**Who and why**
- Air forces and flying schools need to let pilots feel the false sensations of flight safely on the ground.
- Product: a spatial disorientation trainer, a one-seat, windowless flight simulator on a motion platform.
- Each is built to order for one customer, who moves it between sites. We expect 4 a year.

**Motion, each from the level middle position**
- One trainee, up to 120 kg
- Yaw: endless, 120°/s, reached within 5 s
- Pitch and roll: ±12°, at 20°/s
- Heave: ±80 mm, at 200 mm/s
- Emergency stop from full speed within 3 s

**Cabin**
- Dark with the lamp out
- Way in at least 750 mm wide and 1,200 mm high
- Bought screens (VESA 100), stick, throttle, pedals, pulse monitor and camera

**Site**
- Dry hall, floor not quite level, ceiling 3.5 m
- Works inside the site's fence, 4 m across. Fence, boarding steps and instructor's cabinet exist; the yaw drive's electronics go in the cabinet.
- Moves without a crane through a gate 2.0 m wide and 3.0 m high
- Empty mass 750 kg, the limit of common tail lifts
- Supply 400 V three-phase, 16 A, 8 kW

**Safety**
- Stop functions on two channels, to EN ISO 13849-1, PL d
- Trainee, instructor, cabin openings and fence gate can each stop it
- In a power cut the cabin stays up, keeps light and air for 1 hour, and can be levelled by hand

**Cost**
- Build cost below €70,000, with no tooling that a single order can't repay

**Maker**
- A small special-machine builder with machining, sheet metal, welding, printing and painting, and suppliers for castings, mouldings, laminates, forgings, gears, springs, rubber and circuit boards

The designer's answer:

**Spin that never winds up**

The brief wants three rotations and a short heave, with yaw endless. I first decide where yaw sits. If the turning joint is above the tilting part, the drives can stand still. But to hold the nose up while the cabin spins at 120°/s, they must then swing through a full cycle every three seconds. With yaw at the bottom, a steady attitude is a steady drive position. So everything rides on a turntable, and power and signals pass a 24-way slip ring in its middle.

A four-point slewing ring, 585 mm outside, carries the turntable. The cabin with its trainee is about 470 kg. As a box 2.5 by 1.64 m it has 350 kg m² about the axis; with what turns beneath it I take 400. A 1 kW servo motor drives through a 30:1 angle gearbox and a 36:144 toothed belt, 120:1 in all. That gives 150°/s at 3,000 rpm. At 300 N m the cabin reaches 120°/s in 400 × 2.1 / 300 = 2.8 s. At the 450 N m peak it stops from 150°/s in 2.3 s.

**Three cranks under one joint**

A six-legged platform would give the tilts and heave, but also two sideways motions that nobody asked for, with six drives. The cost aim rules it out. I use three push rods, 120° apart, at 434 mm from the axis. A universal joint on a vertically guided carriage removes the sideways motions and carries yaw torque into the cabin.

Electric screw cylinders could push the rods. Cranks on catalogue planetary gearboxes are simpler, and their travel is bounded by geometry. I aim for ±15°, to have something in hand. That lifts a rod by 434 × sin 15° = 112 mm. A 120 mm crank would run into its dead centre there; at 150 mm it swings about 49°. A tyred pin on each crank meets polyurethane buffers at ±52°.

For torque, I put the centre of mass 0.7 m above the joint. At 15° gravity tips the cabin with 470 × 9.81 × 0.7 × sin 15° = 840 N m. The inertia about the joint is some 470 × 0.7² + 350 = 580 kg m², so an acceleration of 1 rad/s² adds 580 N m. The worst rod carries 1,420 / (1.5 × 0.434) = 2.2 kN. Three 1,500 N gas springs lift most of the 5.1 kN moving weight and leave 0.2 kN a rod. So a crank needs 2.4 kN × 0.15 m = 360 N m. Without the springs it would need about 590 N m. In a full spin the outward pull on the tilted cabin adds up to 470 × 0.7² × 2.62² × sin 15° × cos 15° = 395 N m at the joint, or 90 N m a crank, which makes 450 N m with the springs. Of those only about 315 last; the rest is acceleration.

A 2 kW motor of 6.4 N m through 80:1 gives 450 N m after losses, and the gearbox is rated at 480. The motor could overload the gearbox, so the drive limits it to 800 N m against the gearbox's 900 peak. The 10 N m spring brake holds 800 N m at the crank.

Three hardened 40 mm shafts guide the carriage. At peak yaw torque each takes 450 / (3 × 0.226) = 660 N. With the carriage at its top the lever is 0.64 m, which bends the shaft to 67 MPa at most. Dry composite bushes run on them. The joint is a 42CrMo4 cross in four taper roller bearings, which come apart, so all pressing is done on the bench. Six rubber buffers under the cabin limit tilt at 16 to 19° in any direction.

**A dark box for one**

A moulded glass-fibre cabin would look smoother, but four a year don't repay a mould. I make eight walls of 2 mm 5052 aluminium, each laser cut and folded twice, and weld them into an octagon. With the roof the skin is about 14 m², or 75 kg; the same in 1.5 mm steel would be 165 kg. The rods push on a welded steel cradle instead of on the aluminium floor.

Foam tape, squeezed from 3 to 2 mm, shuts the light out round door and hatch. The front air inlet's two grilles are set 230 mm apart for the same reason. The door has a lever inside, and a gas stay holds it open on a tilted cabin.

The other pieces follow the same rule of no tooling: turntable and carriage routed from 6061 plate, lugs and clevises milled from 7075, shafts and trunnions turned, base and cradle sawn and cut from steel, then welded. The carriage's three guide seats are finished in one set-up, so that the guides run parallel. The slewing ring needs a flat seat, which a welded base can't promise, so its 19 mm seat is faced before welding and the ring is bedded on liquid shim.

**Standing, rolling and stopping**

The base is a 1,360 mm square of 50 mm tube with four feet of its own. Those alone put the tipping edge 0.58 m from the axis. Four bolted outriggers move it to 1.10 m, beyond the cabin's side, so someone hanging on the door sill can't tip it. With the feet wound up it stands on four castors, and the outriggers come off for the gate.

The cables rise from the slip ring and the crank motors, hang in a loop of 90 mm radius that follows heave and tilt, and enter the cabin through rubber blocks. The crank drives sit on a rack behind the rear hatch, so only supply and signals cross the slip ring. Stop button, door and hatch sensors each have two inputs on a safety relay; instructor's stop and fence gate come in through the ring.

Assembly runs upward: base, ring and turntable, yaw drive, cranks, guides and springs, carriage with its joint, cradle, floor with cockpit and rack. The finished shell comes down last and is held by 14 screws to the floor frame and two to the screens' bridge. Lifting it off again opens everything. A hole in the turntable reaches each outer ring screw in turn, and the spring stay's open forks let one gas spring out sideways.

**Against the brief**

The model still has the heavy parts, and it lacks the door lock with its timer that is called for below.

- Payload 120 kg: the drive sums above allow it; to be tested at 125% load, also tilted at full yaw speed.
- Yaw: met, endless at 150°/s. Spin-up of 2.8 s and stop in 2.3 s rest on an estimated inertia: to be tested.
- Pitch and roll: met, ±15°. Cranks at 120°/s still give about 26°/s at the end of pitch.
- Heave: met, ±95 mm, with at least 220 mm/s at the ends. Tilt and heave share the cranks' swing, so not all extremes come together.
- Fence: met in motion with the door shut, missed if the door is opened in a spin or on a cabin that a stop has left tilted. Tilted onto its buffers, the tail reaches 1.79 m from the axis, 3.6 m across. The open door reaches 1.95 m on a level cabin and can pass 2 m on a tilted one, so the controller parks the cabin with its door toward the fence's gate. After an emergency stop or in a power cut it can't: the door, which at 15° would reach 1.95 × cos 15° + 1.58 × sin 15° = 2.3 m, may then strike the fence before it is fully open, until the cabin is levelled. Opened in a spin, the door could strike the fence before the cabin stops, so before release it needs a lock that holds until standstill and still lets the trainee out in a power cut. A timer in the safety relay can free it after the longest run-down, which is to be measured with the yaw brake off. Where the lock sits, and what pull on the lever it must bear, are still to be worked out. Cranks and belt run in the open, so the trainer depends on that fence.
- Uneven floor: met, by eight threaded feet, with 34 mm to level in before a castor touches the floor.
- Bought equipment: met, with fixings for each unit and VESA 100 holes for four screens.
- Ceiling: met, about 3.0 m at the highest.
- Gate: met without a crane, on the castors: 1.70 m wide over the door lever and 2.69 m high, with the cabin turned square to the base.
- Way in: met, about 880 mm beside the door stay's bracket and 1,385 mm high.
- Mass: missed. My sum is 857 kg, 14% over. The shell can travel as a second lift, but taking it off needs a hoist; both lifts must be weighed. Before release, slewing ring, base, turntable, cradle and crank brackets, together some 320 kg, must lose a third, 107 kg, and the door lock's weight besides, with strength and stiffness worked out again and probably a dearer ring; until it has been weighed at 750 kg or less, the whole trainer must stay off a 750 kg tail lift.
- Supply: 400 V is met, and inlet and breaker are rated for 16 A. Motors, computers, screens and 24 V supply add up to 8.0 kW before motor losses, so 8 kW and 16 A are to be tested under a real programme. At full power the losses would take it past 8 kW, so the controller holds the four motors' joint draw to 8.0 − 1.0 = 7.0 kW, losses included; hard moves that coincide may then be slower. If the phase that also feeds the computers still passes 16 A in the test, the limit is set lower.
- Darkness: to be tested, above all round the rear fan, whose grilles in belly and floor lie in line. If light reaches the cockpit there, they must be set apart like the front ones.
- Stops: trainee, instructor, door, hatch and fence gate are each wired on two channels; PL d is still to be validated. To stop a tilt of 0.72 rad/s in 0.5 s takes 580 × 0.72 / 0.5 = 840 N m besides gravity's 840, or about 420 N m a crank of the 800 allowed, so yaw sets the stopping time.
- Power cut: brakes hold, with 800 N m against the 225 that gravity asks of a crank at 15°, and each motor has a hand release and winding socket, where 225 / 80 = 3 N m and some friction turn it. The battery's 216 Wh against about 65 W should pass 1 hour; to be tested.
- Cost: not costed. Before release, suppliers' prices and the maker's hours must be added up against the €70,000. Three crank drives, folded walls and catalogue drives serve it.

design.py (build123d, millimetres) builds the pieces and their assembly, and ends with product, the parts list, where each made piece names the folder of its shop programs. Its other words: bodies: what moves as one, the first standing still; joins: how the copies of a body hold; joints: a tree, each at 0 in the pose drawn; stops: copies that meet at the end of a range; loops: pins that close a linkage; couples: gears, screws, belts and cables; cables: drawn only; order: each copy with the way it comes from, and how far; show: about six seconds of the product at work; carries: the load of its use; yearly: how many are made in a year; spec: the ratings, loads, sizes and flows of such a product; drives: what moves each axis; tools: tool points with their payload; unit: two parts of one bought reducer or screw; tolerances: datums, sizes and fits that matter, by piece. Part 1 of 5:

FILE: design.py
"""Spatial disorientation trainer: a one-seat cabin on three crank drives and an endless turntable."""
import math
from functools import cache

from build123d import *


def polar(radius, angle):
    return radius * math.cos(math.radians(angle)), radius * math.sin(math.radians(angle))


def circle_of(diameter, count, start=0):
    return [polar(diameter / 2, start + 360 * k / count) for k in range(count)]


def square_of(x, y, about=(0, 0)):
    return [(about[0] + i * x / 2, about[1] + j * y / 2) for i, j in ((-1, -1), (1, -1), (1, 1), (-1, 1))]


def turned_by(points, angle):
    c, s = polar(1, angle)
    return [(x * c - y * s, x * s + y * c, *rest) for x, y, *rest in points]


def both_sides(half):
    """An outline that is symmetric about y, from its corners at +x."""
    return [*half, *((-x, y, *rest) for x, y, *rest in reversed(half))]


# ---- Threads and screws
PITCH = {3: 0.5, 4: 0.7, 6: 1, 8: 1.25, 10: 1.5, 12: 1.75, 16: 2, 20: 1.5, 24: 3}  # M20 is the fine thread of the rod ends
CLEAR = {3: 3.4, 4: 4.5, 6: 6.6, 8: 9, 10: 11, 12: 13.5, 16: 17.5, 20: 20.5}
COUNTERBORE = {10: (18, 11), 12: (20, 13)}
CAP_HEAD = {3: (5.5, 2.5), 4: (7, 3), 6: (10, 5), 8: (13, 6), 10: (16, 8), 12: (18, 10)}  # diameter, key
BUTTON_HEAD = {4: (7.6, 2.2, 2.5), 6: (10.5, 3.3, 4)}  # diameter, height, key
HEXAGON = {8: (13, 5.3), 10: (16, 6.4), 12: (18, 7.5), 16: (24, 10), 20: (30, 12.5), 24: (36, 15)}  # across flats, bolt head
SUNK_HEAD, SINK = 26.9, 27  # ISO 10642 M12 and its countersink
CLINCH = {4: (5.4, 7.9, 2), 6: (8.7, 11, 4)}  # shank, body, height
RIVET_NUT = {4: (6, 7.6, 11.5, 6), 6: (9, 11, 15, 8)}  # hole, countersink, length, neck
VENT = 6  # lets air out of welded tubes
EDGE_BREAK = 0.3  # panels, plates and tubes too large to tumble have their cut edges chamfered on both sides, before welding and coating

# ---- Base
BASE_TURN = 11  # the base stands turned against the cabin
BASE_SIDE, TUBE, TUBE_WALL = 1360, 50, 3
FRAME_Z = 170
FRAME_TOP, FRAME_MID = FRAME_Z + TUBE, FRAME_Z + TUBE / 2
BEAM_AT = 260  # inner members, under the slewing ring
BEAM_L, TIE_L = BASE_SIDE - 2 * TUBE, 2 * BEAM_AT - TUBE
STRUT_L = BEAM_L / 2 - BEAM_AT - TUBE / 2
DECK_T, DECK_SIDE, DECK_BORE = 4, 1344, 460
DECK_TOP = FRAME_TOP + DECK_T
EAR_W, EAR_END, EAR_BOLTS = 100, 1125, (1005, 1085)
CORNER_T, CORNER_FROM, CORNER_W = 8, 725, 410
CASTOR_AT, CASTOR_HOLES, CASTOR_SWIVEL = 790, square_of(80, 60), -14
CASTOR_H, CASTOR_WHEEL, CASTOR_TRAIL, CASTOR_PLATE_T = 128, 100, 38, 3
FOOT_REACH, JACK_AT = 1555, 412
ARM_W, ARM_H, ARM_WALL, ARM_FROM = 60, 40, 4, 975
BLOCK_L, FOOT_THREAD, FOOT_PAD, FOOT_H = 60, 24, 110, 245
ARM_L = FOOT_REACH - BLOCK_L / 2 - ARM_FROM
SLEEVE_D, SLEEVE_HOLE = 21.8, 22
SEAT_OD, SEAT_ID, SEAT_T, SEAT_JIG_HOLES = 610, 490, 19, circle_of(550, 6)
PANEL_W, PANEL_H, PANEL_T, PANEL_X, SOCKETS = 240, 70, 4, -32, (-78, 0, 78)  # under the far rail
PANEL_EARTH = (52, 0)
MOTOR_SOCKET, MAINS_INLET, SIGNAL_SOCKET = 23, 28, 17  # no plug fits another's socket
DECK_CABLE, DECK_CABLE_D = (159, 449), 40  # passes the yaw motor's plug

# ---- Yaw axis
RING_Z = DECK_TOP + SEAT_T
RING_OD, RING_RACE, RING_ID, RING_OUTER_H, RING_H = 585, 492, 400, 46, 72
RING_OUTER_CIRCLE = 550
RING_OUTER_HOLES, RING_INNER_HOLES = circle_of(RING_OUTER_CIRCLE, 18, 10), circle_of(435, 9, 30)  # the inner screws lie between guides and gas springs
RING_ACCESS, RING_ACCESS_D = polar(RING_OUTER_CIRCLE / 2, 190), 24  # turned over each outer screw in turn, to retighten it
HUB_OD, HUB_ID, HUB_SPIGOT, HUB_SPIGOT_L, HUB_HOLES = 160, 80, 100, 6, circle_of(130, 6)
BELT_PITCH, BELT_W, BELT_TEETH, BELT_Z = 8, 36, 224, 144  # under the deck
BELT_BACK, BELT_LAND, BELT_TOOTH = 1.6, 0.7, 3.2
BIG_TEETH, SMALL_TEETH, PULLEY_FACE, PULLEY_WEB, PULLEY_FLANGE = 144, 36, 40, 12, 2
BIG_R, SMALL_R = (n * BELT_PITCH / (2 * math.pi) for n in (BIG_TEETH, SMALL_TEETH))
YAW_AT = 517.6  # centre distance that the belt's length gives
HUB_Z = BELT_Z + PULLEY_FACE / 2
YAW_PLATE_T, YAW_PLATE_L, YAW_PLATE_W, YAW_ADJUST = 10, 190, 150, 12
YAW_Z = DECK_TOP + YAW_PLATE_T
YAW_HOLES, YAW_NOSE, YAW_COLUMN, YAW_FLANGE, YAW_FLANGE_T = square_of(80, 80), 70, 96, 104, 12
YAW_HEAD, YAW_INPUT_Z, YAW_MOTOR_AT, YAW_RATIO = 116, 150, 120, 30
JACK_BLOCK, JACK_BLOCK_AT, JACK_SCREW_Z = (20, 40, 40), -75, 24  # belt tensioner
TORQUE_ARM_T, TORQUE_ARM_W, TORQUE_ARM_Z, TORQUE_ARM_STEP = 4, 60, 118, -208
TORQUE_ARM_SCREWS, INDEX_AT, INDEX_GAP, SENSOR_PITCH = (-16, 16), -95, 1, 1  # on aluminium the sensor reaches 1.6
SLIP_D, SLIP_H, SLIP_FLANGE, SLIP_FLANGE_T, SLIP_HOLES = 90, 135, 146, 6, circle_of(130, 3, 30)
SLIP_SHAFT, SLIP_FLATS, SLIP_END_Z = 44, 36, 96
TABLE_EARTH = (125, 245)  # radius and angle of the earth stud

# ---- Turntable and crank drives; a drive's own x points outward and its y along the crank shaft
TABLE_Z, TABLE_T, TABLE_D, TABLE_FILLET = RING_Z + RING_H, 35, 610, 12
TABLE_TOP = TABLE_Z + TABLE_T
TABLE_SPIGOT, TABLE_SPIGOT_L = RING_ID - 0.06, 5  # centres the turntable in the slewing ring
DRIVE_ANGLES, GUIDE_ANGLES, SPRING_ANGLES = (30, 150, 270), (53, 173, 293), (90, 210, 330)
CRANK_AT, CRANK_Z, CRANK, CRANK_SWING = 284, 580, 150, 52
ROD_AT = CRANK_AT + CRANK
BRACKET_W, BRACKET_FOOT_T, BRACKET_FROM, BRACKET_TO = 146, 15, -215, -45
UPRIGHT_T, GEARBOX_Y, GUSSET_T, GUSSET_L, GUSSET_H, GUSSET_AT = 20, -85, 10, 125, 140, CRANK_AT - 20
BRACKET_HOLES = square_of(108, 90, (CRANK_AT, -150))
UPRIGHT_H = CRANK_Z - TABLE_TOP - BRACKET_FOOT_T
SERVO_SQUARE, SERVO_SPIGOT, SERVO_HOLES, SERVO_SHAFT = 130, 110, circle_of(145, 4, 45), 22  # 130 frame servo flange
SERVO_FLANGE_T, SERVO_L, SERVO_CAP_L, SERVO_PLUG_AT, SERVO_PLUG_H = 12, 215, 55, 185, 88
GEARBOX_L, GEARBOX_D, GEARBOX_FLANGE_T, ADAPTER, ADAPTER_L, GEARBOX_RATIO = 230, 120, 16, 135, 62, 80
SHAFT_D, SHAFT_COLLAR, KEY_W, KEY_H, KEY_L, KEY_SEAT, KEYWAY = 40, 50, 12, 8, 40, 15, 23.3  # DIN 6885
FLANGE_D, FLANGE_PILOT, FLANGE_PILOT_L, FLANGE_NECK, FLANGE_TAP = 100, 50, 5, 80, 18  # output flange ISO 9409-1-80-11-M8
FLANGE_DOWEL, *FLANGE_HOLES = circle_of(80, 12)
CRANK_HUB, CRANK_HUB_L, CRANK_BORE, CRANK_T, CRANK_END_R, CRANK_BOSS, CRANK_BOSS_L = FLANGE_D + 4, 35, 36, 19, 30, 36, 22
STOP_AT, STOP_TYRE, STOP_TYRE_L, STOP_ROOM, STOP_HORN = 108, 40, 20, 1.5, 130  # a tyred pin on the crank's back runs between two buffers on the upright
STOP_BUFFER_D, STOP_BUFFER_H, STOP_PLATE_T, STOP_THREAD, STOP_STUD, STOP_TAP = 50, 50, 4, 10, 16, 18  # each is screwed into the upright's edge
STOP_WAYS, STOP_DRIFT = (125, 195), 5  # the ways in which the lower and the upper buffer yield, and how far the tyre drifts across them
STOP_POCKET_L, STOP_POCKET_W, STOP_POCKET_R = STOP_BUFFER_H + STOP_STUD + 6, STOP_BUFFER_D + 6, 3  # room to unscrew a buffer, and for it to swell
STOP_RELIEF = 14  # rounds the corner where the lower pocket narrows the upright
STOP_PIN_L, STOP_COLLAR, STOP_JOURNAL, STOP_PILOT, STOP_PILOT_L, STOP_SINK = 42, 36, 28, 20, 4, 11
END_WASHER_D, END_WASHER_T = 56, 10
PIN_D, PIN_L, PIN_THREAD_L, BALL_D, BALL_W, EYE_D, EYE_W, EYE_H = 20, 60, 22, 42, 40, 58, 17, 78
PIN_NECK = 4.8
CRANK_Y = -BALL_W / 2 - CRANK_BOSS_L
PIVOT_Z = 1020
ROD_D, ROD_GAP, ROD_TAP, ROD_TOMMY = 40, 50, 36, 8
ROD_CENTRES = PIVOT_Z - CRANK_Z
ROD_L = ROD_CENTRES - 2 * ROD_GAP
SENSOR_ANGLE, SENSOR_HOLES, SENSOR_AT = 70, ((288, -12), (288, 12)), 335

# ---- Heave guides, gas springs and carriage
HEAVE, TILT = 95, 15  # what the controller uses
GUIDE_AT, GUIDE_D, GUIDE_L = 226, 40, 480
GUIDE_FOOT_D, GUIDE_FOOT_T, GUIDE_BOSS, GUIDE_FOOT_H, GUIDE_FLOOR, GUIDE_HOLES = 86, 10, 54, 40, 8, circle_of(70, 4, 45)
GUIDE_PILOT, GUIDE_PILOT_L = 50, 4  # each foot stands in a bored seat
SLIDE_OD, SLIDE_ID, SLIDE_Z, SLIDE_NECK, SLIDE_THREAD_L = 60, 42, 530, 52, 30
BUSH_OD, BUSH_L, BUSH_SPACER_L = 44, 40, 70
CAP_D, CAP_H, CAP_DEPTH, CAP_PIN_HOLES = 90, 50, 36, circle_of(68, 2)
BUMPER_BORE, BUMPER_H = GUIDE_D - 1, 40  # the guide tubes land on these rings, which grip their shafts
HEAVE_DOWN = SLIDE_Z - TABLE_TOP - GUIDE_FOOT_H - BUMPER_H
HEAVE_UP = polar(CRANK, CRANK_SWING)[1] + math.sqrt(ROD_CENTRES ** 2 - (CRANK - polar(CRANK, CRANK_SWING)[0]) ** 2) - ROD_CENTRES  # all cranks on their upper stops
# Six buffers under the cradle land on the guides' caps and on three posts, at 16 to 19 degrees of tilt in any direction
BUFFER_D, BUFFER_H, BUFFER_STUD, BUFFER_AT, BUFFER_POST_ANGLES, BUFFER_POST_AT, BUFFER_POST_D = 80, 63, 10, 205, (113, 228, 353), 212, 65
BUFFER_SPOTS, BUFFER_POST_SPOTS = [polar(BUFFER_AT, a) for a in GUIDE_ANGLES + BUFFER_POST_ANGLES], [polar(BUFFER_POST_AT, a) for a in BUFFER_POST_ANGLES]
SPRING_AT, SPRING_D, SPRING_BARREL, SPRING_NECK, SPRING_H, SPRING_ROD = 208, 76, 345, 64, 430, 25
SPRING_FLANGE, SPRING_FLANGE_T, SPRING_HOLES, PISTON_Z, PISTON_T = 112, 10, circle_of(96, 4, 45), 165, 20
SPRING_IN, SPRING_OUT = 115, 135  # the stroke outlasts the heave's stops at both ends
THRUST_WASHER, SPRING_WASHER = (22, 38, 1.5), (17, 50, 3)  # each rod floats 3 mm sideways between sliding washers, its nut run down only snug
STAY_T, STAY_W, STAY_HUB, RING_NUT_H = 15, 98, 240, 18
CARRIAGE_Z, CARRIAGE_T, CARRIAGE_D, CARRIAGE_EAR = 900, 30, 490, 92
CARRIAGE_TOP = CARRIAGE_Z + CARRIAGE_T
CABLE_SLOT, CABLE_SLOT_AT = (100, 40), (-33, -200)
NOTCH_FROM, NOTCH_Y, NOTCH_R, GUARD_T, GUARD_PLAY = -110, -152, 30, 7, 0.4  # the cables swing free in an open notch of the carriage
LOOM_X, RISE_Y, FALL_Y, LOOM_PLATE_D, STAY_SLOT, LOOM_SCREWS = -5, 66, -16, 220, (112, 56), ((-90, 25), (90, 25))
STAY_SLOTS = [(LOOM_X, RISE_Y), (LOOM_X, FALL_Y)]
# Place along a slot and diameter of the cables side by side
LOOM = {"motor 3": (-32, 12), "motor 2": (-18, 12), "supply": (-4, 12), "signal": (9, 10), "height": (19, 5), "motor 1": (31, 12)}
TARGET_FROM, TARGET_TO, TARGET_W, TARGET_T, TARGET_HOLES = 200, 375, 30, 6, ((212, 0), (232, 0))

# ---- Universal joint
LUG_AT, LUG_T, LUG_W, LUG_H = 75, 35, 100, PIVOT_Z - CARRIAGE_TOP
LUG_SCREWS, LUG_DOWELS, DOWEL_D, DOWEL_SLIP, DOWEL_L = (-34, 34), (-14, 14), 8, 8.1, 20  # the dowels are tight in the lugs and slip into the plates
BEARING_ID, BEARING_OD, BEARING_T, SEAL_OD, SEAL_T = 35, 72, 18.25, 62, 7  # 30207
SHAFT_SEAT, HOUSING_SEAT = BEARING_ID + 0.03, BEARING_OD - 0.03  # both rings are pressed
COVER_T, COVER_HOLES = 3, circle_of(86, 3, 30)
CROSS_L, CROSS_W, CROSS_R, CROSS_FLOOR = 144, 60, 16, 40
SHIM_T = 0.5  # picked at assembly, to preload each pair of bearings
TRUNNION_L = LUG_AT + SEAL_T + BEARING_T - CROSS_FLOOR - SHIM_T
TRUNNION_HEAD, TRUNNION_HEAD_L, TRUNNION_SINK = 44, 8, 18
CLEVIS_L, CLEVIS_W, CLEVIS_R, CLEVIS_GAP, CLEVIS_ROOF, CLEVIS_SCREWS = 70, 62, 24, BALL_W + 0.1, 42, (-20, 20)

# ---- Cradle and floor
CRADLE_Z, CRADLE_T = PIVOT_Z + LUG_H, 10
CRADLE_TUBE_H, CRADLE_W, CRADLE_BACK, CRADLE_TOE = 90, 730, -1101, 10
# Two beams and two spars frame the carriage, and carry the three clevises
CROSS_BEAM_Y, FRONT_BEAM_Y, FRONT_BEAM_L, SPAR, SPAR_X = -360, 291, 800, 40, 300
CROSS_BEAM_L, SPAR_L = 2 * SPAR_X + SPAR + 10, FRONT_BEAM_Y - CROSS_BEAM_Y - TUBE
CRADLE_RAIL_L = (CROSS_BEAM_Y - TUBE / 2 - CRADLE_BACK) / math.cos(math.radians(CRADLE_TOE))
CRADLE_OUTLINE = both_sides([(402, -1132, 6), (228, -146, 30), (255, -80, 30), (255, 105, 40), (430, 165, 25), (430, 322, 25)])
CRADLE_WINDOW = both_sides([(311, -1020, 30), (226, -540, 30)])
BELLY_Z, SKIN = CRADLE_Z + CRADLE_T, 2
JOIST_Z = BELLY_Z + SKIN
JOIST_X, JOIST_FROM, JOIST_TO, STRUT_TO, STATIONS = 170, -1235, 1010, 690, (-1000, -500, -150, 270, 700)
FLOOR_Z, FLOOR_T, FLOOR_INSET = JOIST_Z + TUBE, 4, 45
FLOOR_TOP = FLOOR_Z + FLOOR_T
FLOOR_TIE_L, FLOOR_STRUT_L = 2 * JOIST_X - TUBE, STRUT_TO - JOIST_X - TUBE / 2
JOIST_BOLTS, BOLT_ACCESS = (-1050, -434, -80, 110, 225), 24
JOIST_SCREWS, STRUT_SCREW = (-1150, -620, 40, 900), 590
CABIN_BOLTS = [(s * JOIST_X, y) for s in (-1, 1) for y in JOIST_BOLTS]
FLOOR_SCREWS = [*((s * JOIST_X, y) for s in (-1, 1) for y in JOIST_SCREWS), *((s * STRUT_SCREW, y) for s in (-1, 1) for y in STATIONS)]
CLEVIS_HOLES = [polar(ROD_AT + u, a) for a in DRIVE_ANGLES for u in CLEVIS_SCREWS]

# ---- Shell: each wall by the way it faces and by how far its inner face stands from the axis at the four levels
LEVELS = (JOIST_Z, 1440, 2310, 2718)
WALLS = {0: (695, 820, 820, 585), 36: (988, 1081, 1081, 785), 90: (1015, 1135, 1135, 745), 144: (988, 1081, 1081, 785),
         180: (695, 820, 820, 585), 225: (1220, 1315, 1315, 962), 270: (1240, 1350, 1350, 930), 315: (1220, 1315, 1315, 962)}
FOLD_R, ROOT_GAP = 4, 0.1
SIDE_X, REAR_Y = WALLS[0][1], -WALLS[270][1]
# The shell's rims stand on the ends of joists and struts; on the door's side the rim is the step
RIM_W, RIM_T, RIM_SCREW, SIDE_RIM_L, SIDE_RIM_Y, END_RIM_L = 60, 8, 12, 1740, -150, 900
RIM_AT = {a: WALLS[a][0] + (WALLS[a][1] - WALLS[a][0]) * TUBE / (LEVELS[1] - LEVELS[0]) - RIM_W / 2 for a in range(0, 360, 90)}
SIDE_RIM_HOLES, END_RIM_HOLES = [(SIDE_RIM_Y - y, RIM_SCREW) for y in STATIONS], [(x, RIM_SCREW) for x in (-JOIST_X, JOIST_X)]
SHELL_SCREW_X, SHELL_SCREW_YS = RIM_AT[0] - RIM_SCREW, (RIM_SCREW - RIM_AT[270], RIM_AT[90] - RIM_SCREW)
STEP_SCREWS = [(SHELL_SCREW_X, y) for y in STATIONS]
SHELL_SCREWS = [*STEP_SCREWS, *((-x, y) for x, y in STEP_SCREWS), *((x, y) for y in SHELL_SCREW_YS for x in (-JOIST_X, JOIST_X))]
SHELL_HOLE, SHELL_ACCESS, SHELL_WASHER = 10, 20, (6.4, 17, 3)  # each screw has 2 mm of play all round
RIB_T, RIB_DEPTH, RIB_YS, ROOF_BEAM = 5, 50, (-665, 430), 40
BULKHEAD_INSET, BULKHEAD_GAP, CABLE_GATE, ROOF_CABLE, ROOF_CABLE_D = 45, 6, (300, 110), (120, 2625), 36
GAP, LAP, LIP = 4, 20, 15  # round door and hatch: the gap, and how far the frame lies behind wall and leaf
SEAL, SEAL_GAP, SEAL_W = 3, 2, 12  # foam tape that shuts out the light, and what the leaf squeezes it to
DOOR_FROM, DOOR_TO, DOOR_BOTTOM, DOOR_TOP, SILL_Z = -633, 403, 1185, 2600, 1135
DOOR_RIB, DOOR_RIB_YS, DOOR_RAIL_WALL = 25, (-605, 370), 2
DOOR_RAIL_L = DOOR_RIB_YS[1] - DOOR_RIB_YS[0] - RIB_T
DOOR_HINGE_ZS, LEVER_AT = (1520, 2250), (-545, 1820)
HATCH_W, HATCH_H, HATCH_Z, HATCH_RAIL_L, HATCH_RAILS, HATCH_HINGES = 740, 770, 1870, 660, (-310, 310), (-325, 325)
LATCH_X, LATCH_PLATE, LATCH_PIN = 275, (150, 120, 12), 20
HINGE_L, HINGE_D, HINGE_AXIS, HINGE_KNUCKLE, HINGE_PIN = 100, 18, 12, 50, 8
DOOR_SWING, HATCH_SWING = 100, 189.1  # until the door's stay is out, and the hatch lies against the wall
DOOR_AXIS = SIDE_X + SKIN + HINGE_AXIS, DOOR_TO + GAP / 2
# The gas stay holds the door open on a cabin tilted by 15 degrees, and damps its swing
DOOR_STAY_FOOT, DOOR_STAY_HEAD, DOOR_STAY_Z, DOOR_STAY_PLATE_T, DOOR_STAY_REACH = (760, 275), (780, -155), 2276, 8, 680
DOOR_STAY_D, DOOR_STAY_ROD, DOOR_STAY_STROKE, DOOR_STAY_NECK, DOOR_STAY_EYE, DOOR_STAY_EYE_T, DOOR_STAY_PIN = 19, 8, 250, 35, 18, 10, 8
INSIDE_LEVER_L, INSIDE_HANDLE_AT, INSIDE_HANDLE, PULL, PULL_AT = 185, 170, (23, 80), (160, 45, 12), -85
CAM_Z, CAM_T, CAM_REACH, CAM_GRIP, CAM_W, SPINDLE = 31, 5, 112, 70, 24, 8
KEEPER_PAD_T, KEEPER_RAMP, KEEPER_HOLES, KEEPER_SINK = 10, (17, 3), ((0, -7), (0, 7)), (8.5, 4)  # the pad's ramps draw the leaf onto its seal
KEEPER = 30, 60, CAM_Z - SEAL_GAP - 2 * SKIN - KEEPER_PAD_T
HOOK_AT, HOOK_T, HOOK_DEPTH, HOOK_SCREWS, HOOK_SCREW_Z = LEVER_AT[0] - DOOR_RIB_YS[0], 8, 48, (24, 64), -15  # backs the cam close to its keeper
HOOK_HOLES = [(x, HOOK_SCREW_Z) for x in HOOK_SCREWS]
CAM_MID, SENSOR_WALL, SENSOR_GAP, SENSOR_L = CAM_Z + CAM_T / 2, LEVER_AT[0] - RIB_YS[0], 2, 45
LEAF_X, FRAME_DEPTH = SIDE_X + SEAL_GAP + SKIN, SEAL_GAP + 2 * SKIN
DOOR_SENSOR_X = LEAF_X - CAM_MID
LINING_T, WALL_LINING, ROOF_LINING = 10, (780, 760), (480, 1060)

# ---- Cockpit and equipment bay
SHEET, SHEET_R, HAT_FOOT, HAT_SCREW, WEB_GAP = 3, 3, 50, 30, 20
SEAT_Y, PEDESTAL, SEAT_HOLES, PEDESTAL_SCREWS = 0, (410, 200, 420), square_of(300, 260), (-190, 0, 190)
SIDE_CONSOLE, SIDE_CONSOLE_AT, SIDE_CONSOLE_SCREWS = (460, 380, 180), (-430, 250), (-60, 60)
CONSOLE, CONSOLE_Y, CONSOLE_SCREWS, CONSOLE_WEB_H = (560, 500, 280), 740, (-110, 110), 180
CONSOLE_TOP = FLOOR_TOP + CONSOLE[1]
POST, POST_FOOT, POST_L = 40, 10, 1090
POST_X, POST_Y = CONSOLE[0] / 2, CONSOLE_Y + CONSOLE[2] / 2  # each post is welded to the whole front edge of a leg
SCREEN, SCREEN_Z, VESA = (540, 330, 45), 2205, square_of(100, 100)  # VESA 100
BRIDGE_T, BRIDGE_H, BRIDGE_HALF, BRIDGE_WING, BRIDGE_ANGLE = 4, 140, 298, 370, 55
BRIDGE_Y = POST_Y - BRIDGE_T
# A rib stiffens the bridge's wings, and a stay ties it to the front wall, so that the view stands still in the moving cabin
BRIDGE_RIB_W, BRIDGE_RIB_DEPTH, BRIDGE_RIB_TIP = 670, 70, 22
SCREEN_STAY_W, SCREEN_STAY_END, SCREEN_STAY_NOSE, SCREEN_STAY_Y, SCREEN_STAY_SCREWS = 1000, 30, 440, POST_Y + 20, [(x, POST_Y + 45) for x in (-190, 190)]
DASH_Y, DASH_W, DASH_L, DASH_LEAN, DASH_SCREEN, DASH_SCREEN_AT = 660, 300, 220, 15, (380, 230, 35), 135
RACK_Y, RACK_W, RACK_H, RACK_FOOT, RACK_SCREWS = -723, 600, 900, 115, square_of(550, 80, (0, -60))  # a screw at heel and toe of each gusset
RACK_GATE, RACK_GATE_Z, EARTH_AT, SHELL_EARTH = (280, 80), 60, (220, 150), (345, 1400)
FAN, FAN_T, FAN_HOLES, FLOOR_FAN_Y, BULKHEAD_FAN_Z, INLET_YS = 120, 38, square_of(105, 105), -905, 2350, (370, 600)
GRILLE = [(y, 2 * math.sqrt(56 ** 2 - (abs(y) + 2) ** 2)) for y in range(-48, 49, 12)]  # slots 8 wide: place, length
BOARD, BOARD_AT, BOARD_HOLES, STANDOFF_L, STANDOFF_D = (160, 80, 1.6), (170, 790), square_of(150, 70), 12, 4.2
BOARD_TERMINALS = {"drives": (-63, -30), "brake 1": (-40, -30), "brake 2": (-14, -30), "brake 3": (12, -30), "supply": (42, -30),
                   "relay": (-36, 30), "bulkhead fan": (4, 30), "floor fan": (23, 30), "lamp": (42, 30), "dimmer": (61, 30)}
LUG_PLATE = 3
# Bought cases: width, height, depth, pitch of the two fixing screws, their thread
DRIVE_CASE, SUPPLY_CASE, BREAKER_CASE = (70, 200, 170, 220, 6), (115, 215, 30, 232, 4), (80, 85, 70, 102, 4)
CONTACTOR_CASE, RELAY_CASE, COMPUTER_CASE = (45, 80, 85, 97, 4), (45, 100, 110, 117, 4), (170, 300, 330, 330, 6)
STICK_CASE, THROTTLE_CASE, PEDAL_CASE = (120, 140, 180, 170, 6), (110, 130, 60, 152, 6), (300, 170, 50, 220, 6)
STOP_CASE, MEDICAL_CASE, LAMP_CASE, CAMERA_CASE = (68, 68, 53, 85, 4), (150, 60, 120, 78, 4), (40, 300, 18, 318, 4), (40, 60, 40, 78, 4)
TERMINAL_CASE, BATTERY_CASE, BATTERY_SPOT = (120, 60, 50, 77, 4), (140, 125, 165, 167, 6), (0, -1110)
DRIVE_SPOTS, SUPPLY_SPOT, TERMINAL_SPOT = [(x, 540) for x in (-20, -120, -220)], (170, 540), (170, 290)
BREAKER_SPOT, CONTACTOR_SPOT, RELAY_SPOT = (-220, 800), (-120, 800), (-20, 800)
COMPUTER_SPOTS, STICK_SPOT, PEDAL_SPOT = [(-440, -900), (440, -900)], (0, SEAT_Y + 395), (0, 775)
STOP_SPOT, THROTTLE_SPOT, MEDICAL_SPOT = (-165, 0), (-20, 0), (150, 0)
LAMP_Y, CAMERA_Y = 50, 330

LOW, HIGH = (Align.CENTER, Align.CENTER, Align.MIN), (Align.CENTER, Align.CENTER, Align.MAX)


# ---- Features that many pieces share
def frame(origin, z, y=None):
    """A place with its z, and its y if that matters, along the given ways."""
    return Location(Plane(origin=origin, x_dir=Vector(y).cross(Vector(z)) if y else None, z_dir=z))


def on_top(points, z):
    return [Pos(x, y, z) for x, y in points]


def from_below(points, z):
    return [Pos(x, y, z) * Rot(180, 0, 0) for x, y in points]


def lower_lug_holes(offsets):
    return [(s * (LUG_AT + LUG_T / 2), v) for s in (-1, 1) for v in offsets]


def upper_lug_holes(offsets):
    return turned_by(lower_lug_holes(offsets), 90)


def fixings(case, spot, turn=0):
    return [(spot[0] + x, spot[1] + y) for x, y in turned_by([(0, -case[3] / 2), (0, case[3] / 2)], turn)]


def outline(corners, plane=Plane.XY):
    """A sketch through corners (x, y) or (x, y, radius)."""
    with BuildSketch(plane) as sketch:
        Polygon(*[c[:2] for c in corners], align=None)
        for x, y, radius in (c for c in corners if len(c) == 3):
            fillet(sketch.vertices().sort_by_distance((x, y, 0))[0], radius)
    return sketch.sketch


def lathe_profile(corners):
    """Revolves a section (radius, z) about z."""
    revolve(outline(corners, Plane.XZ), Axis.Z)


def rod(diameter, z0, z1, mode=Mode.ADD):
    with Locations((0, 0, z0)):
        Cylinder(diameter / 2, z1 - z0, align=LOW, mode=mode)


def slab(x0, x1, y0, y1, z0, z1, mode=Mode.ADD):
    with Locations(((x0 + x1) / 2, (y0 + y1) / 2, (z0 + z1) / 2)):
        Box(x1 - x0, y1 - y0, z1 - z0, mode=mode)


def holes(places, diameter, depth):
    with Locations(*places):
        Cylinder(diameter / 2, depth, align=HIGH, mode=Mode.SUBTRACT)


def tap_drill(thread):
    return round(thread - PITCH[thread] + 0.01, 1)


def blind_threads(places, thread, depth):
    """Tapped holes, drilled three pitches deeper."""
    holes(places, thread, depth)
    holes(places, tap_drill(thread), depth + 3 * PITCH[thread])


def counterbored(places, thread, depth):
    holes(places, CLEAR[thread], depth)
    holes(places, *COUNTERBORE[thread])


def rivet_holes(places, thread, wall):
    with Locations(*places):
        CounterSinkHole(RIVET_NUT[thread][0] / 2, RIVET_NUT[thread][1] / 2, wall + 1, 90)


def hexagon(across, z0, z1, mode=Mode.ADD):
    with BuildSketch(Plane.XY.offset(z0)) as sketch:
        RegularPolygon(across / 2, 6, major_radius=False)
    extrude(sketch.sketch, z1 - z0, mode=mode)


def slots(places, length, width, z0, z1, turn=0):
    with BuildSketch(Plane.XY.offset(z0)) as sketch:
        with Locations(*places):
            SlotOverall(length, width, rotation=turn)
    extrude(sketch.sketch, z1 - z0, mode=Mode.SUBTRACT)


def grille(x, y, z0, z1):
    for offset_y, length in GRILLE:
        slots([(x, y + offset_y)], length, 8, z0, z1)


def break_edges(sheet, size, thickness=SKIN):
    """Chamfers the square edges along each cut of a sheet or tube; a size of 0 leaves it as cut."""
    normals = {}
    for face in sheet.faces():
        for edge in face.edges():
            across = edge.geom_type == GeomType.LINE and min(abs(edge.length - land) for land in (thickness, thickness - 2 * size)) < 0.01
            if not across:
                normals.setdefault(edge, []).append(face.normal_at(edge @ 0.5))
    if size:
        chamfer([edge for edge, sides in normals.items() if abs(sides[0].dot(sides[-1])) < 0.01], size)


def box_tube(length, width, height, wall, mitres=(0, 0)):
    """Hollow section along x about the origin; mitres lean each end cut by its y, and have their outer edges broken."""
    with BuildSketch(Plane.YZ) as section:
        RectangleRounded(width, height, wall + 2)
        RectangleRounded(width - 2 * wall, height - 2 * wall, 2, mode=Mode.SUBTRACT)
    extrude(section.sketch, length / 2 + (width if any(mitres) else 0), both=True)
    if any(mitres):
        side = width / 2
        start, end = (side * math.tan(math.radians(m)) for m in mitres)
        with BuildPart() as kept:
            extrude(outline([(-length / 2 - start, -side), (length / 2 - end, -side), (length / 2 + end, side), (-length / 2 + start, side)]), height / 2, both=True)
            first, *_, last = kept.faces().sort_by(Axis.X)
            chamfer(first.edges() + last.edges(), EDGE_BREAK)
        add(kept.part, mode=Mode.INTERSECT)


def moved_left(points, distance):
    """An open line of points, moved square to itself."""
    ways = [(Vector(*b) - Vector(*a)).normalized() for a, b in zip(points, points[1:])]
    lefts = [Vector(-w.Y, w.X) for w in (ways[0], *ways, ways[-1])]
    shifts = [(a + b) * (distance / (1 + a.dot(b))) for a, b in zip(lefts, lefts[1:])]
    return [(x + s.X, y + s.Y) for (x, y), s in zip(points, shifts)]


def bent_section(points, thickness, radius, plane):
    """Section of a bent sheet about its middle line, with that inner radius."""
    turns = [(Vector(*b) - Vector(*a)).cross(Vector(*c) - Vector(*b)).Z for a, b, c in zip(points, points[1:], points[2:])]
    faces = []
    for side in (1, -1):
        line = moved_left(points, side * thickness / 2)
        faces.append([line[0], *((*p, radius + thickness * (turn * side < 0)) for p, turn in zip(line[1:-1], turns)), line[-1]])
    return outline(faces[1] + faces[0][::-1], plane)


# ---- Standard parts
@cache
def make_cap_screw(thread, length):
    head, key = CAP_HEAD[thread]
    with BuildPart() as screw:
        rod(thread, -length, 0)
        rod(head, 0, thread)
        hexagon(key, 0.45 * thread, thread, Mode.SUBTRACT)
    return screw.part


@cache
def make_button_screw(thread, length):
    head, height, key = BUTTON_HEAD[thread]
    with BuildPart() as screw:
        lathe_profile([(0, -length), (thread / 2, -length), (thread / 2, 0), (head / 2, 0), (0.46 * head, 0.4 * height), (0.26 * head, height), (0, height)])
        hexagon(key, 0.4 * height, height, Mode.SUBTRACT)
    return screw.part


@cache
def make_sunk_screw(length):
    with BuildPart() as screw:
        lathe_profile([(0, -length), (6, -length), (6, 6 - SUNK_HEAD / 2), (SUNK_HEAD / 2, 0), (0, 0)])
        hexagon(8, -4.5, 0, Mode.SUBTRACT)
    return screw.part


@cache
def make_hexagon_bolt(thread, length):
    with BuildPart() as bolt:
        rod(thread, -length, 0)
        hexagon(HEXAGON[thread][0], 0, HEXAGON[thread][1])
    return bolt.part


@cache
def make_nut(thread, height, collar=0):
    with BuildPart() as nut:
        hexagon(HEXAGON[thread][0], 0, height)
        if collar:
            rod(0.92 * HEXAGON[thread][0], height, height + collar)
        rod(thread, 0, height + collar, Mode.SUBTRACT)
    return nut.part


@cache
def make_plain_ring(bore, outside, height):
    """Washers, bushes, seals and standoffs."""
    with BuildPart() as ring:
        rod(outside, 0, height)
        rod(bore, 0, height, Mode.SUBTRACT)
    return ring.part


@cache
def make_dowel():
    with BuildPart() as dowel:
        rod(DOWEL_D, 0, DOWEL_L)
        chamfer(dowel.edges().filter_by(GeomType.CIRCLE), 0.8)
    return dowel.part


@cache
def make_clinch_nut(thread):
    shank, body, height = CLINCH[thread]
    with BuildPart() as nut:
        rod(shank, -0.9, 0)
        rod(body, 0, height)
        rod(thread, -0.9, height, Mode.SUBTRACT)
    return nut.part


@cache
def make_rivet_nut(thread):
    hole, head, length, neck = RIVET_NUT[thread]
    with BuildPart() as nut:  # without the collar that setting folds up behind the wall
        lathe_profile([(0, 0), (head / 2, 0), (hole / 2, (hole - head) / 2), (hole / 2, -length), (0, -length)])
        rod(thread, -length, 0, Mode.SUBTRACT)
        rod(1.2 * thread, -neck, 0, Mode.SUBTRACT)
    return nut.part


@cache
def make_key():
    with BuildPart() as key:
        with BuildSketch():
            SlotOverall(KEY_L, KEY_W)
        extrude(amount=KEY_H)
    return key.part


@cache
def make_rod_pin():
    with BuildPart() as pin:  # shoulder screw ISO 7379
        rod(30, PIN_L, PIN_L + 14)
        chamfer(pin.edges().group_by(Axis.Z)[-1], 1.2)
        hexagon(10, PIN_L + 5.2, PIN_L + 14, Mode.SUBTRACT)
        rod(18.8, PIN_L - 2, PIN_L)
        rod(PIN_D, 0, PIN_L - 2)
        chamfer(pin.edges().group_by(Axis.Z)[0], 0.6)
        rod(13.23, -PIN_NECK, 0)
        rod(16, -PIN_THREAD_L, -PIN_NECK)
        chamfer(pin.edges().group_by(Axis.Z)[0], 1.2)
    return pin.part


@cache
def make_grommet(hole, sheet, bore):
    with BuildPart() as grommet:
        lathe_profile([(bore / 2, -4), (hole / 2 + 2, -4), (hole / 2 + 2, 0), (hole / 2, 0), (hole / 2, sheet), (hole / 2 + 2, sheet), (hole / 2 + 2, sheet + 4),
                       (bore / 2, sheet + 4)])
    return grommet.part


@cache
def make_cable_entry(sheet):
    with BuildPart() as entry:  # a split rubber block that grips each cable
        for lip, z0, z1 in ((6, -3, 0), (0, 0, sheet), (6, sheet, sheet + 8)):
            with BuildSketch(Plane.XY.offset(z0)):
                SlotOverall(CABLE_SLOT[0] + lip, CABLE_SLOT[1] + lip)
            extrude(amount=z1 - z0)
        for x, diameter in LOOM.values():
            holes([Pos(x, 0, sheet + 8)], diameter, sheet + 11)
    return entry.part


# ---- Base
RAIL_L = BASE_SIDE - TUBE


def vented_tube(tube, length, mitres=(0, 0)):
    box_tube(length, TUBE, TUBE, TUBE_WALL, mitres)
    if not any(mitres):
        break_edges(tube, EDGE_BREAK, TUBE_WALL)
    holes(from_below([(length / 4, 0)], -TUBE / 2), VENT, TUBE_WALL)


@cache
def make_base_rail():
    with BuildPart() as rail:
        vented_tube(rail, RAIL_L, (45, -45))
    return rail.part


@cache
def make_base_beam():
    with BuildPart() as beam:
        vented_tube(beam, BEAM_L)
    return beam.part


@cache
def make_base_tie():
    with BuildPart() as tie:
        vented_tube(tie, TIE_L)
        rivet_holes(from_below([(x, 0) for x in TORQUE_ARM_SCREWS], -TUBE / 2), 6, TUBE_WALL)
    return tie.part


@cache
def make_base_strut():
    with BuildPart() as strut:
        vented_tube(strut, STRUT_L)
    return strut.part


def yaw_slots(place, turn, thickness):
    """The slots in which the yaw gearbox slides to tension the belt."""
    slots(turned_by([place], turn), YAW_NOSE + 1 + YAW_ADJUST, YAW_NOSE + 1, 0, thickness, turn)
    slots(turned_by([(place[0] + x, y) for x, y in YAW_HOLES], turn), CLEAR[8] + YAW_ADJUST, CLEAR[8], 0, thickness, turn)


def make_deck(edge_break=EDGE_BREAK):
    root = DECK_SIDE / math.sqrt(2) - EAR_W / 2
    ear = [(root, -EAR_W / 2, 40), (EAR_END, -EAR_W / 2, 40), (EAR_END, EAR_W / 2, 40), (root, EAR_W / 2, 40)]
    with BuildPart() as deck:
        extrude(outline([c for a in range(45, 360, 90) for c in turned_by(ear, a)]), DECK_T)
        holes(on_top([p for r in EAR_BOLTS for p in circle_of(2 * r, 4, 45)], DECK_T), CLEAR[12], DECK_T)
        holes(on_top([(0, 0)], DECK_T), DECK_BORE, DECK_T)
        holes(on_top([DECK_CABLE], DECK_T), DECK_CABLE_D, DECK_T)
        yaw_slots((YAW_AT, 0), 45, DECK_T)
        break_edges(deck, edge_break, DECK_T)
    return deck.part


CASTOR_BOLTS = [(CASTOR_AT + x, y) for x, y in turned_by(CASTOR_HOLES, 90)]


@cache
def make_corner_plate(edge_break=EDGE_BREAK):
    half = [(CORNER_FROM, CORNER_W / 2, 6), (CORNER_FROM + (CORNER_W - EAR_W) / 2, EAR_W / 2, 40), (EAR_END, EAR_W / 2, 40)]
    with BuildPart() as plate:
        extrude(outline([*((x, -y, r) for x, y, r in half), *reversed(half)]), CORNER_T)
        break_edges(plate, edge_break, CORNER_T)
        holes(on_top([(r, 0) for r in EAR_BOLTS], CORNER_T), CLEAR[12], CORNER_T)
        holes(on_top(CASTOR_BOLTS, CORNER_T), 8, CORNER_T)
    return plate.part


def make_ring_seat():
    with BuildPart() as seat:  # stitch welded to the deck; the slewing ring is bedded on it in a film of liquid shim, which takes up the weld's warp
        rod(SEAT_OD, 0, SEAT_T)
        rod(SEAT_ID, 0, SEAT_T, Mode.SUBTRACT)
        chamfer(seat.edges().group_by(Axis.Z)[-1], EDGE_BREAK)
        holes(on_top(RING_OUTER_HOLES, SEAT_T), 12, SEAT_T)
        holes(on_top(SEAT_JIG_HOLES, SEAT_T), VENT, SEAT_T)  # hold the loose ring while it is faced
    return seat.part


def make_yaw_plate():
    with BuildPart() as plate:
        with BuildSketch():
            RectangleRounded(YAW_PLATE_L, YAW_PLATE_W, 10)
        extrude(amount=YAW_PLATE_T)
        yaw_slots((0, 0), 0, YAW_PLATE_T)
    return plate.part


def make_tension_block():
    with BuildPart() as block:
        Box(*JACK_BLOCK, align=LOW)
        holes([frame((JACK_BLOCK[0] / 2, 0, JACK_SCREW_Z), (1, 0, 0))], 10, JACK_BLOCK[0])
    return block.part


def make_socket_panel():
    with BuildPart() as panel:
        extrude(outline([(-PANEL_W / 2, -PANEL_H / 2, 10), (PANEL_W / 2, -PANEL_H / 2, 10), (PANEL_W / 2, PANEL_H / 2), (-PANEL_W / 2, PANEL_H / 2)]), PANEL_T)
        holes(on_top([(x, 0) for x in SOCKETS], PANEL_T), CLEAR[20], PANEL_T)
        holes(on_top([PANEL_EARTH], PANEL_T), 4, PANEL_T)
    return panel.part


@cache
def make_socket(diameter, pins=0):
    with BuildPart() as socket:
        rod(20, -18, 0)
        hexagon(max(diameter + 4, 27), 0, 5)
        rod(diameter, 5, 28)
        rod(diameter - 4, 12, 28, Mode.SUBTRACT)
        if pins:
            with Locations(*on_top(circle_of(diameter / 2, pins), 12)):
                Cylinder(1.5, 12, align=LOW)
    return socket.part


SLEEVE_SPOTS = [(r - ARM_FROM - ARM_L / 2, 0) for r in EAR_BOLTS]


@cache
def make_outrigger():
    with BuildPart() as arm:
        box_tube(ARM_L, ARM_W, ARM_H, ARM_WALL)
        break_edges(arm, EDGE_BREAK, ARM_WALL)
        holes(on_top(SLEEVE_SPOTS, ARM_H / 2), SLEEVE_HOLE, ARM_H)
    return arm.part


@cache
def make_outrigger_sleeve():
    with BuildPart() as sleeve:
        rod(SLEEVE_D, 0, TUBE)
        chamfer(sleeve.edges().filter_by(GeomType.CIRCLE), 0.5)
        rod(CLEAR[12], 0, TUBE, Mode.SUBTRACT)
    return sleeve.part


@cache
def make_foot_block():
    with BuildPart() as block:
        Box(BLOCK_L, ARM_W, ARM_H)
        Hole(FOOT_THREAD / 2)
    return block.part


@cache
def make_levelling_foot():
    with BuildPart() as foot:
        lathe_profile([(0, 0), (FOOT_PAD / 2, 0), (FOOT_PAD / 2, 8, 3), (22, 18), (16, 24), (FOOT_THREAD / 2, 24), (FOOT_THREAD / 2, FOOT_H - 14), (0, FOOT_H - 14)])
        hexagon(17, FOOT_H - 14, FOOT_H)
    return foot.part


@cache
def make_castor_plate():
    with BuildPart() as plate:
        with BuildSketch():
            RectangleRounded(100, 85, 7.5)
        extrude(amount=-CASTOR_PLATE_T)
        holes(on_top(CASTOR_HOLES, 0), CLEAR[8], CASTOR_PLATE_T)
        rod(58, -10, -CASTOR_PLATE_T)
        rod(12, -16, -10)
        rod(18, -19, -16)
    return plate.part


CASTOR_AXLE = frame((-CASTOR_TRAIL, 0, CASTOR_WHEEL / 2 - CASTOR_H), (0, 1, 0))


@cache
def make_castor_fork():
    axle_z = CASTOR_AXLE.position.Z
    leg = [(-CASTOR_TRAIL - 14, axle_z - 13, 10), (-CASTOR_TRAIL + 12, axle_z - 13, 10), (22, -28), (22, -13), (-28, -13)]
    with BuildPart() as fork:
        extrude(outline(leg, Plane.XZ), 24.5, both=True)
        slab(-70, 40, -22, 22, -110, -15.9, Mode.SUBTRACT)
        rod(64, -15.9, -10.1)
        rod(12.2, -16, -10, Mode.SUBTRACT)
        with Locations(CASTOR_AXLE):
            Cylinder(5, 58)
    return fork.part


@cache
def make_castor_wheel():
    half = [(5.05, 21.8), (13, 21.8), (15, 6), (36, 6), (38, 16), (CASTOR_WHEEL / 2, 16, 6)]
    with BuildPart() as wheel:
        lathe_profile([*((r, -z, *rest) for r, z, *rest in half), *reversed(half)])
    return wheel.part


# ---- Yaw axis
RACE_Z, RACE_BALL = 28, 20


def race_gap(mode, clearance):
    with Locations((0, 0, RACE_Z)):
        Torus(RING_RACE / 2, RACE_BALL / 2 + clearance, mode=mode)


def make_slewing_outer_ring():
    with BuildPart() as ring:
        lathe_profile([(RING_RACE / 2 + 1, 0), (RING_OD / 2, 0), (RING_OD / 2, RING_OUTER_H - 2), (RING_OD / 2 - 2, RING_OUTER_H), (RING_RACE / 2 + 1, RING_OUTER_H)])
        race_gap(Mode.SUBTRACT, 0.03)
        holes(on_top(RING_OUTER_HOLES, RING_OUTER_H), CLEAR[12], RING_OUTER_H)
    return ring.part


def make_slewing_inner_ring():
    with BuildPart() as ring:
        rod(RING_RACE - 2, 10, RING_H)
        race_gap(Mode.ADD, 0)  # the row of balls
        rod(RING_ID, 0, RING_H, Mode.SUBTRACT)
        holes(on_top(RING_INNER_HOLES, RING_H), 12, 24)
    return ring.part


HUB_L, HUB_TAP = TABLE_Z - TABLE_SPIGOT_L - HUB_Z, 22


def make_yaw_hub():
    spigot = HUB_SPIGOT / 2 - 0.025
    with BuildPart() as hub:
        lathe_profile([(HUB_ID / 2, -HUB_SPIGOT_L), (spigot - 1, -HUB_SPIGOT_L), (spigot, 1 - HUB_SPIGOT_L), (spigot, 0), (HUB_OD / 2, 0), (HUB_OD / 2, HUB_L),
                       (spigot, HUB_L), (spigot, HUB_L + HUB_SPIGOT_L - 1), (spigot - 1, HUB_L + HUB_SPIGOT_L), (HUB_ID / 2, HUB_L + HUB_SPIGOT_L)])
        blind_threads(on_top(HUB_HOLES, HUB_L) + from_below(HUB_HOLES, 0), 10, HUB_TAP)
    return hub.part


def toothed_rim(teeth, z0, z1):
    tip = teeth * BELT_PITCH / (2 * math.pi) - BELT_LAND - 0.03
    groove = [(tip, -3.2), (tip - BELT_TOOTH - 0.3, -1.6), (tip - BELT_TOOTH - 0.3, 1.6), (tip, 3.2)]
    groove = [polar(r, math.degrees(s / (tip + BELT_LAND))) for r, s in groove]
    extrude(outline([p for k in range(teeth) for p in turned_by(groove, 360 * k / teeth)], Plane.XY.offset(z0)), z1 - z0)


def make_large_pulley():
    with BuildPart() as pulley:
        toothed_rim(BIG_TEETH, -PULLEY_FACE / 2, PULLEY_FACE / 2)
        rod(2 * BIG_R - 26, -PULLEY_FACE / 2, PULLEY_FACE / 2 - PULLEY_WEB, Mode.SUBTRACT)
        rod(HUB_SPIGOT, 0, PULLEY_FACE, Mode.SUBTRACT)
        holes(on_top(turned_by(HUB_HOLES, -45 - BASE_TURN), PULLEY_FACE / 2), CLEAR[10], PULLEY_WEB)
        holes(on_top(circle_of(276, 6), PULLEY_FACE / 2), 56, PULLEY_WEB)
        holes(on_top([polar(-INDEX_AT, 135)], PULLEY_FACE / 2), 16, PULLEY_WEB)  # marks the boarding position
    return pulley.part


SMALL_PULLEY_L = PULLEY_FACE + 2 * PULLEY_FLANGE


def make_small_pulley():
    with BuildPart() as pulley:
        toothed_rim(SMALL_TEETH, -PULLEY_FACE / 2, PULLEY_FACE / 2)
        rod(2 * SMALL_R + 8, PULLEY_FACE / 2, SMALL_PULLEY_L / 2)
        rod(2 * SMALL_R + 8, -SMALL_PULLEY_L / 2, -PULLEY_FACE / 2)
        Hole(SHAFT_D / 2)
        slab(0, KEYWAY, -KEY_W / 2, KEY_W / 2, -PULLEY_FACE, PULLEY_FACE, Mode.SUBTRACT)
    return pulley.part


BELT_LEAN = math.asin((BIG_R - SMALL_R) / YAW_AT)
BELT_RUN = YAW_AT * math.cos(BELT_LEAN)


def belt_point(s, h):
    """The point s along the belt's half from the back of the large pulley, h outside the pitch line."""
    wrap = BIG_R * (math.pi / 2 + BELT_LEAN)
    if s > wrap + BELT_RUN:
        angle = math.pi / 2 - BELT_LEAN - (s - wrap - BELT_RUN) / SMALL_R
        return YAW_AT + (SMALL_R + h) * math.cos(angle), (SMALL_R + h) * math.sin(angle)
    angle, run = math.pi - min(s, wrap) / BIG_R, max(s - wrap, 0)
    return (BIG_R + h) * math.cos(angle) + run * math.cos(BELT_LEAN), (BIG_R + h) * math.sin(angle) - run * math.sin(BELT_LEAN)


def make_belt():
    tooth = [(-2.7, 0), (-1.1, BELT_TOOTH), (1.1, BELT_TOOTH), (2.7, 0)]
    inside = [belt_point(k * BELT_PITCH + s, -BELT_LAND - depth) for k in range(BELT_TEETH // 2 + 1) for s, depth in tooth][2:-2]
    wrap = BIG_R * (math.pi / 2 + BELT_LEAN)
    (x0, y0), (x1, y1) = belt_point(wrap, BELT_BACK), belt_point(wrap + BELT_RUN, BELT_BACK)
    with BuildPart() as belt:
        with BuildSketch():
            with BuildLine():
                ThreePointArc((x0, y0), (-BIG_R - BELT_BACK, 0), (x0, -y0))
                Line((x0, -y0), (x1, -y1))
                ThreePointArc((x1, -y1), (YAW_AT + SMALL_R + BELT_BACK, 0), (x1, y1))
                Line((x1, y1), (x0, y0))
            make_face()
            Polygon(*[(x, -y) for x, y in inside], *reversed(inside), align=None, mode=Mode.SUBTRACT)
        extrude(amount=BELT_W / 2, both=True)
    return belt.part

def make_torque_arm(edge_break=EDGE_BREAK):
    top = FRAME_Z - TORQUE_ARM_T / 2
    line = [(-BEAM_AT - TUBE / 2, top), (TORQUE_ARM_STEP, top), (TORQUE_ARM_STEP, TORQUE_ARM_Z), (SLIP_SHAFT / 2, TORQUE_ARM_Z)]
    blade = TORQUE_ARM_Z + TORQUE_ARM_T / 2
    with BuildPart() as arm:
        extrude(bent_section(line, TORQUE_ARM_T, TORQUE_ARM_T, Plane.XZ), TORQUE_ARM_W / 2, both=True)
        slots([(0, 0)], 4 * SLIP_FLATS / 2 + 12, SLIP_FLATS + 0.2, blade - TORQUE_ARM_T, blade)  # the fork lets the shaft float
        break_edges(arm, edge_break, TORQUE_ARM_T)
        holes(on_top([(-BEAM_AT, y) for y in TORQUE_ARM_SCREWS], FRAME_Z), CLEAR[6], TORQUE_ARM_T)
        holes(on_top([(INDEX_AT, 0)], blade), 12, TORQUE_ARM_T)
    return arm.part


@cache
def make_proximity_sensor():
    with BuildPart() as sensor:
        rod(12, -SENSOR_L, 0)
    return sensor.part


def make_slip_ring_housing():
    with BuildPart() as housing:
        rod(SLIP_FLANGE, 0, SLIP_FLANGE_T)
        rod(HUB_SPIGOT - 0.1, -5, 0)
        rod(SLIP_D, 0, SLIP_H)
        chamfer(housing.edges().group_by(Axis.Z)[-1], 4)
        rod(SLIP_SHAFT + 0.06, -5, SLIP_H - 10, Mode.SUBTRACT)
        rod(70, 15, SLIP_H - 25, Mode.SUBTRACT)
        holes(on_top(SLIP_HOLES, SLIP_FLANGE_T), CLEAR[6], SLIP_FLANGE_T)
    return housing.part


def make_slip_ring_shaft():
    end = SLIP_END_Z - TABLE_TOP
    with BuildPart() as shaft:
        rod(SLIP_SHAFT, end, SLIP_H - 10.2)
        rod(66, 15.1, SLIP_H - 25.1)
        for side in (-1, 1):
            with Locations((0, side * SLIP_FLATS, end)):
                Box(SLIP_SHAFT, SLIP_FLATS, 40, align=LOW, mode=Mode.SUBTRACT)
    return shaft.part


# ---- Servo motors and gearboxes; their shafts point along z from the mounting face
@cache
def make_servo_case():
    with BuildPart() as case:
        with BuildSketch():
            RectangleRounded(SERVO_SQUARE, SERVO_SQUARE, 8)
        extrude(amount=-SERVO_FLANGE_T)
        with BuildSketch(Plane.XY.offset(-SERVO_FLANGE_T)) as body:
            Rectangle(SERVO_SQUARE, SERVO_SQUARE)
            chamfer(body.vertices(), 24)
            with Locations(*SERVO_HOLES):
                Circle(10, mode=Mode.SUBTRACT)
        extrude(amount=SERVO_FLANGE_T - SERVO_L)
        lathe_profile([(0, -SERVO_L - SERVO_CAP_L), (46, -SERVO_L - SERVO_CAP_L, 10), (54, -SERVO_L), (0, -SERVO_L)])  # encoder cover
        rod(SERVO_SPIGOT - 0.04, 0, 4)
        with Locations(frame((0, -SERVO_SQUARE / 2, -SERVO_PLUG_AT), (0, -1, 0))):  # angled hybrid socket with its plug
            Cylinder(12, SERVO_PLUG_H - SERVO_SQUARE / 2 + 10, align=LOW)
        with Locations((0, -SERVO_PLUG_H, -SERVO_PLUG_AT)):
            Cylinder(11, 35, align=LOW)
        release = frame((-SERVO_SQUARE / 2, 0, -SERVO_PLUG_AT), (-1, 0, 0))
        with Locations(release):  # a lever screws in here and releases the brake by hand
            Cylinder(9, 4, align=LOW)
        holes([release * Pos(0, 0, 4)], 8, 14)
        rod(16, -SERVO_L - SERVO_CAP_L, -SERVO_L, Mode.SUBTRACT)  # way for the winding key
        holes(on_top(SERVO_HOLES, 0), CLEAR[8], SERVO_FLANGE_T)
        rod(SERVO_SHAFT + 0.06, -SERVO_L - 20, 4, Mode.SUBTRACT)
        rod(71, -150, -25, Mode.SUBTRACT)  # stator bore
        rod(92, -195, -170, Mode.SUBTRACT)  # brake room
    return case.part


@cache
def make_servo_rotor():
    with BuildPart() as rotor:
        rod(SERVO_SHAFT, -SERVO_L - 19.5, 55)
        rod(70, -149.9, -25.1)
        rod(88, -186, -179)  # brake disc
        slab(0, 13.5, -3, 3, 14, 52)  # key
        hexagon(10, -SERVO_L - 19.5, -SERVO_L - 7, Mode.SUBTRACT)  # takes the winding key
    return rotor.part


INPUT_D, INPUT_FROM, INPUT_TO = 44, 10, 79


@cache
def make_gearbox_input():
    """In the motor's coordinates: the keyed hub on its shaft, with the sun wheel."""
    with BuildPart() as hub:
        rod(INPUT_D, INPUT_FROM, INPUT_TO)
        rod(INPUT_D + 12, 30, 45)
        rod(SERVO_SHAFT, INPUT_FROM, 55, Mode.SUBTRACT)
        slab(0, 13.8, -3, 3, INPUT_FROM, 55, Mode.SUBTRACT)
    return hub.part


@cache
def adapter_block():
    """The gearbox's motor flange, in the motor's coordinates."""
    with BuildPart() as adapter:
        with BuildSketch():
            RectangleRounded(ADAPTER, ADAPTER, 10)
        extrude(amount=ADAPTER_L)
        rod(SERVO_SPIGOT, 0, 5, Mode.SUBTRACT)
        holes(from_below(SERVO_HOLES, 0), 8, 16)
    return adapter.part


@cache
def input_room():
    with BuildPart() as room:
        rod(INPUT_D + 0.06, 0, INPUT_TO + 5)
        rod(INPUT_D + 13, 29.9, 45.1)
    return room.part


def keyed_end(shoulder, length):
    """An output shaft's end, from its shoulder along z."""
    rod(SHAFT_D, shoulder, shoulder + length - 1)
    with Locations(key_place(shoulder, length)):
        add(make_key(), mode=Mode.SUBTRACT)
    holes([Pos(0, 0, shoulder + length - 1)], 12, 24)


def key_place(shoulder, length):
    return Location(Plane((KEY_SEAT, 0, shoulder + (length - 1) / 2), (0, 0, 1), (1, 0, 0)))


CRANK_SHOULDER = CRANK_Y - GEARBOX_Y
GEARBOX_MOTOR = Pos(0, 0, -GEARBOX_L)


@cache
def make_gearbox_housing():
    with BuildPart() as housing:
        with BuildSketch():
            RectangleRounded(SERVO_SQUARE, SERVO_SQUARE, 8)
        extrude(amount=-GEARBOX_FLANGE_T)
        rod(SERVO_SPIGOT - 0.04, 0, 12)
        rod(GEARBOX_D, ADAPTER_L - GEARBOX_L, -GEARBOX_FLANGE_T)
        with Locations(GEARBOX_MOTOR):
            add(adapter_block())
            add(input_room(), mode=Mode.SUBTRACT)
        rod(92, INPUT_TO - GEARBOX_L, -40, Mode.SUBTRACT)
        rod(FLANGE_NECK + 0.06, -40, 12, Mode.SUBTRACT)
        holes(on_top(SERVO_HOLES, 0), 10, GEARBOX_FLANGE_T)
    return housing.part


@cache
def make_gearbox_output():
    with BuildPart() as output:
        rod(91.9, INPUT_TO - GEARBOX_L + 0.1, -40.1)  # planet carrier
        rod(FLANGE_NECK, -41, CRANK_SHOULDER)
        rod(FLANGE_D, 13, CRANK_SHOULDER)
        holes([Pos(0, 0, CRANK_SHOULDER)], FLANGE_PILOT, FLANGE_PILOT_L + 1)
        holes(on_top(FLANGE_HOLES, CRANK_SHOULDER), 8, FLANGE_TAP)
        with Locations((*FLANGE_DOWEL, CRANK_SHOULDER - DOWEL_L / 2)):
            add(make_dowel())
    return output.part


YAW_MOTOR = Pos(0, YAW_MOTOR_AT, YAW_INPUT_Z) * Rot(90, 0, 0) * Rot(0, 0, -90)
YAW_SHOULDER = YAW_Z - BELT_Z - SMALL_PULLEY_L / 2
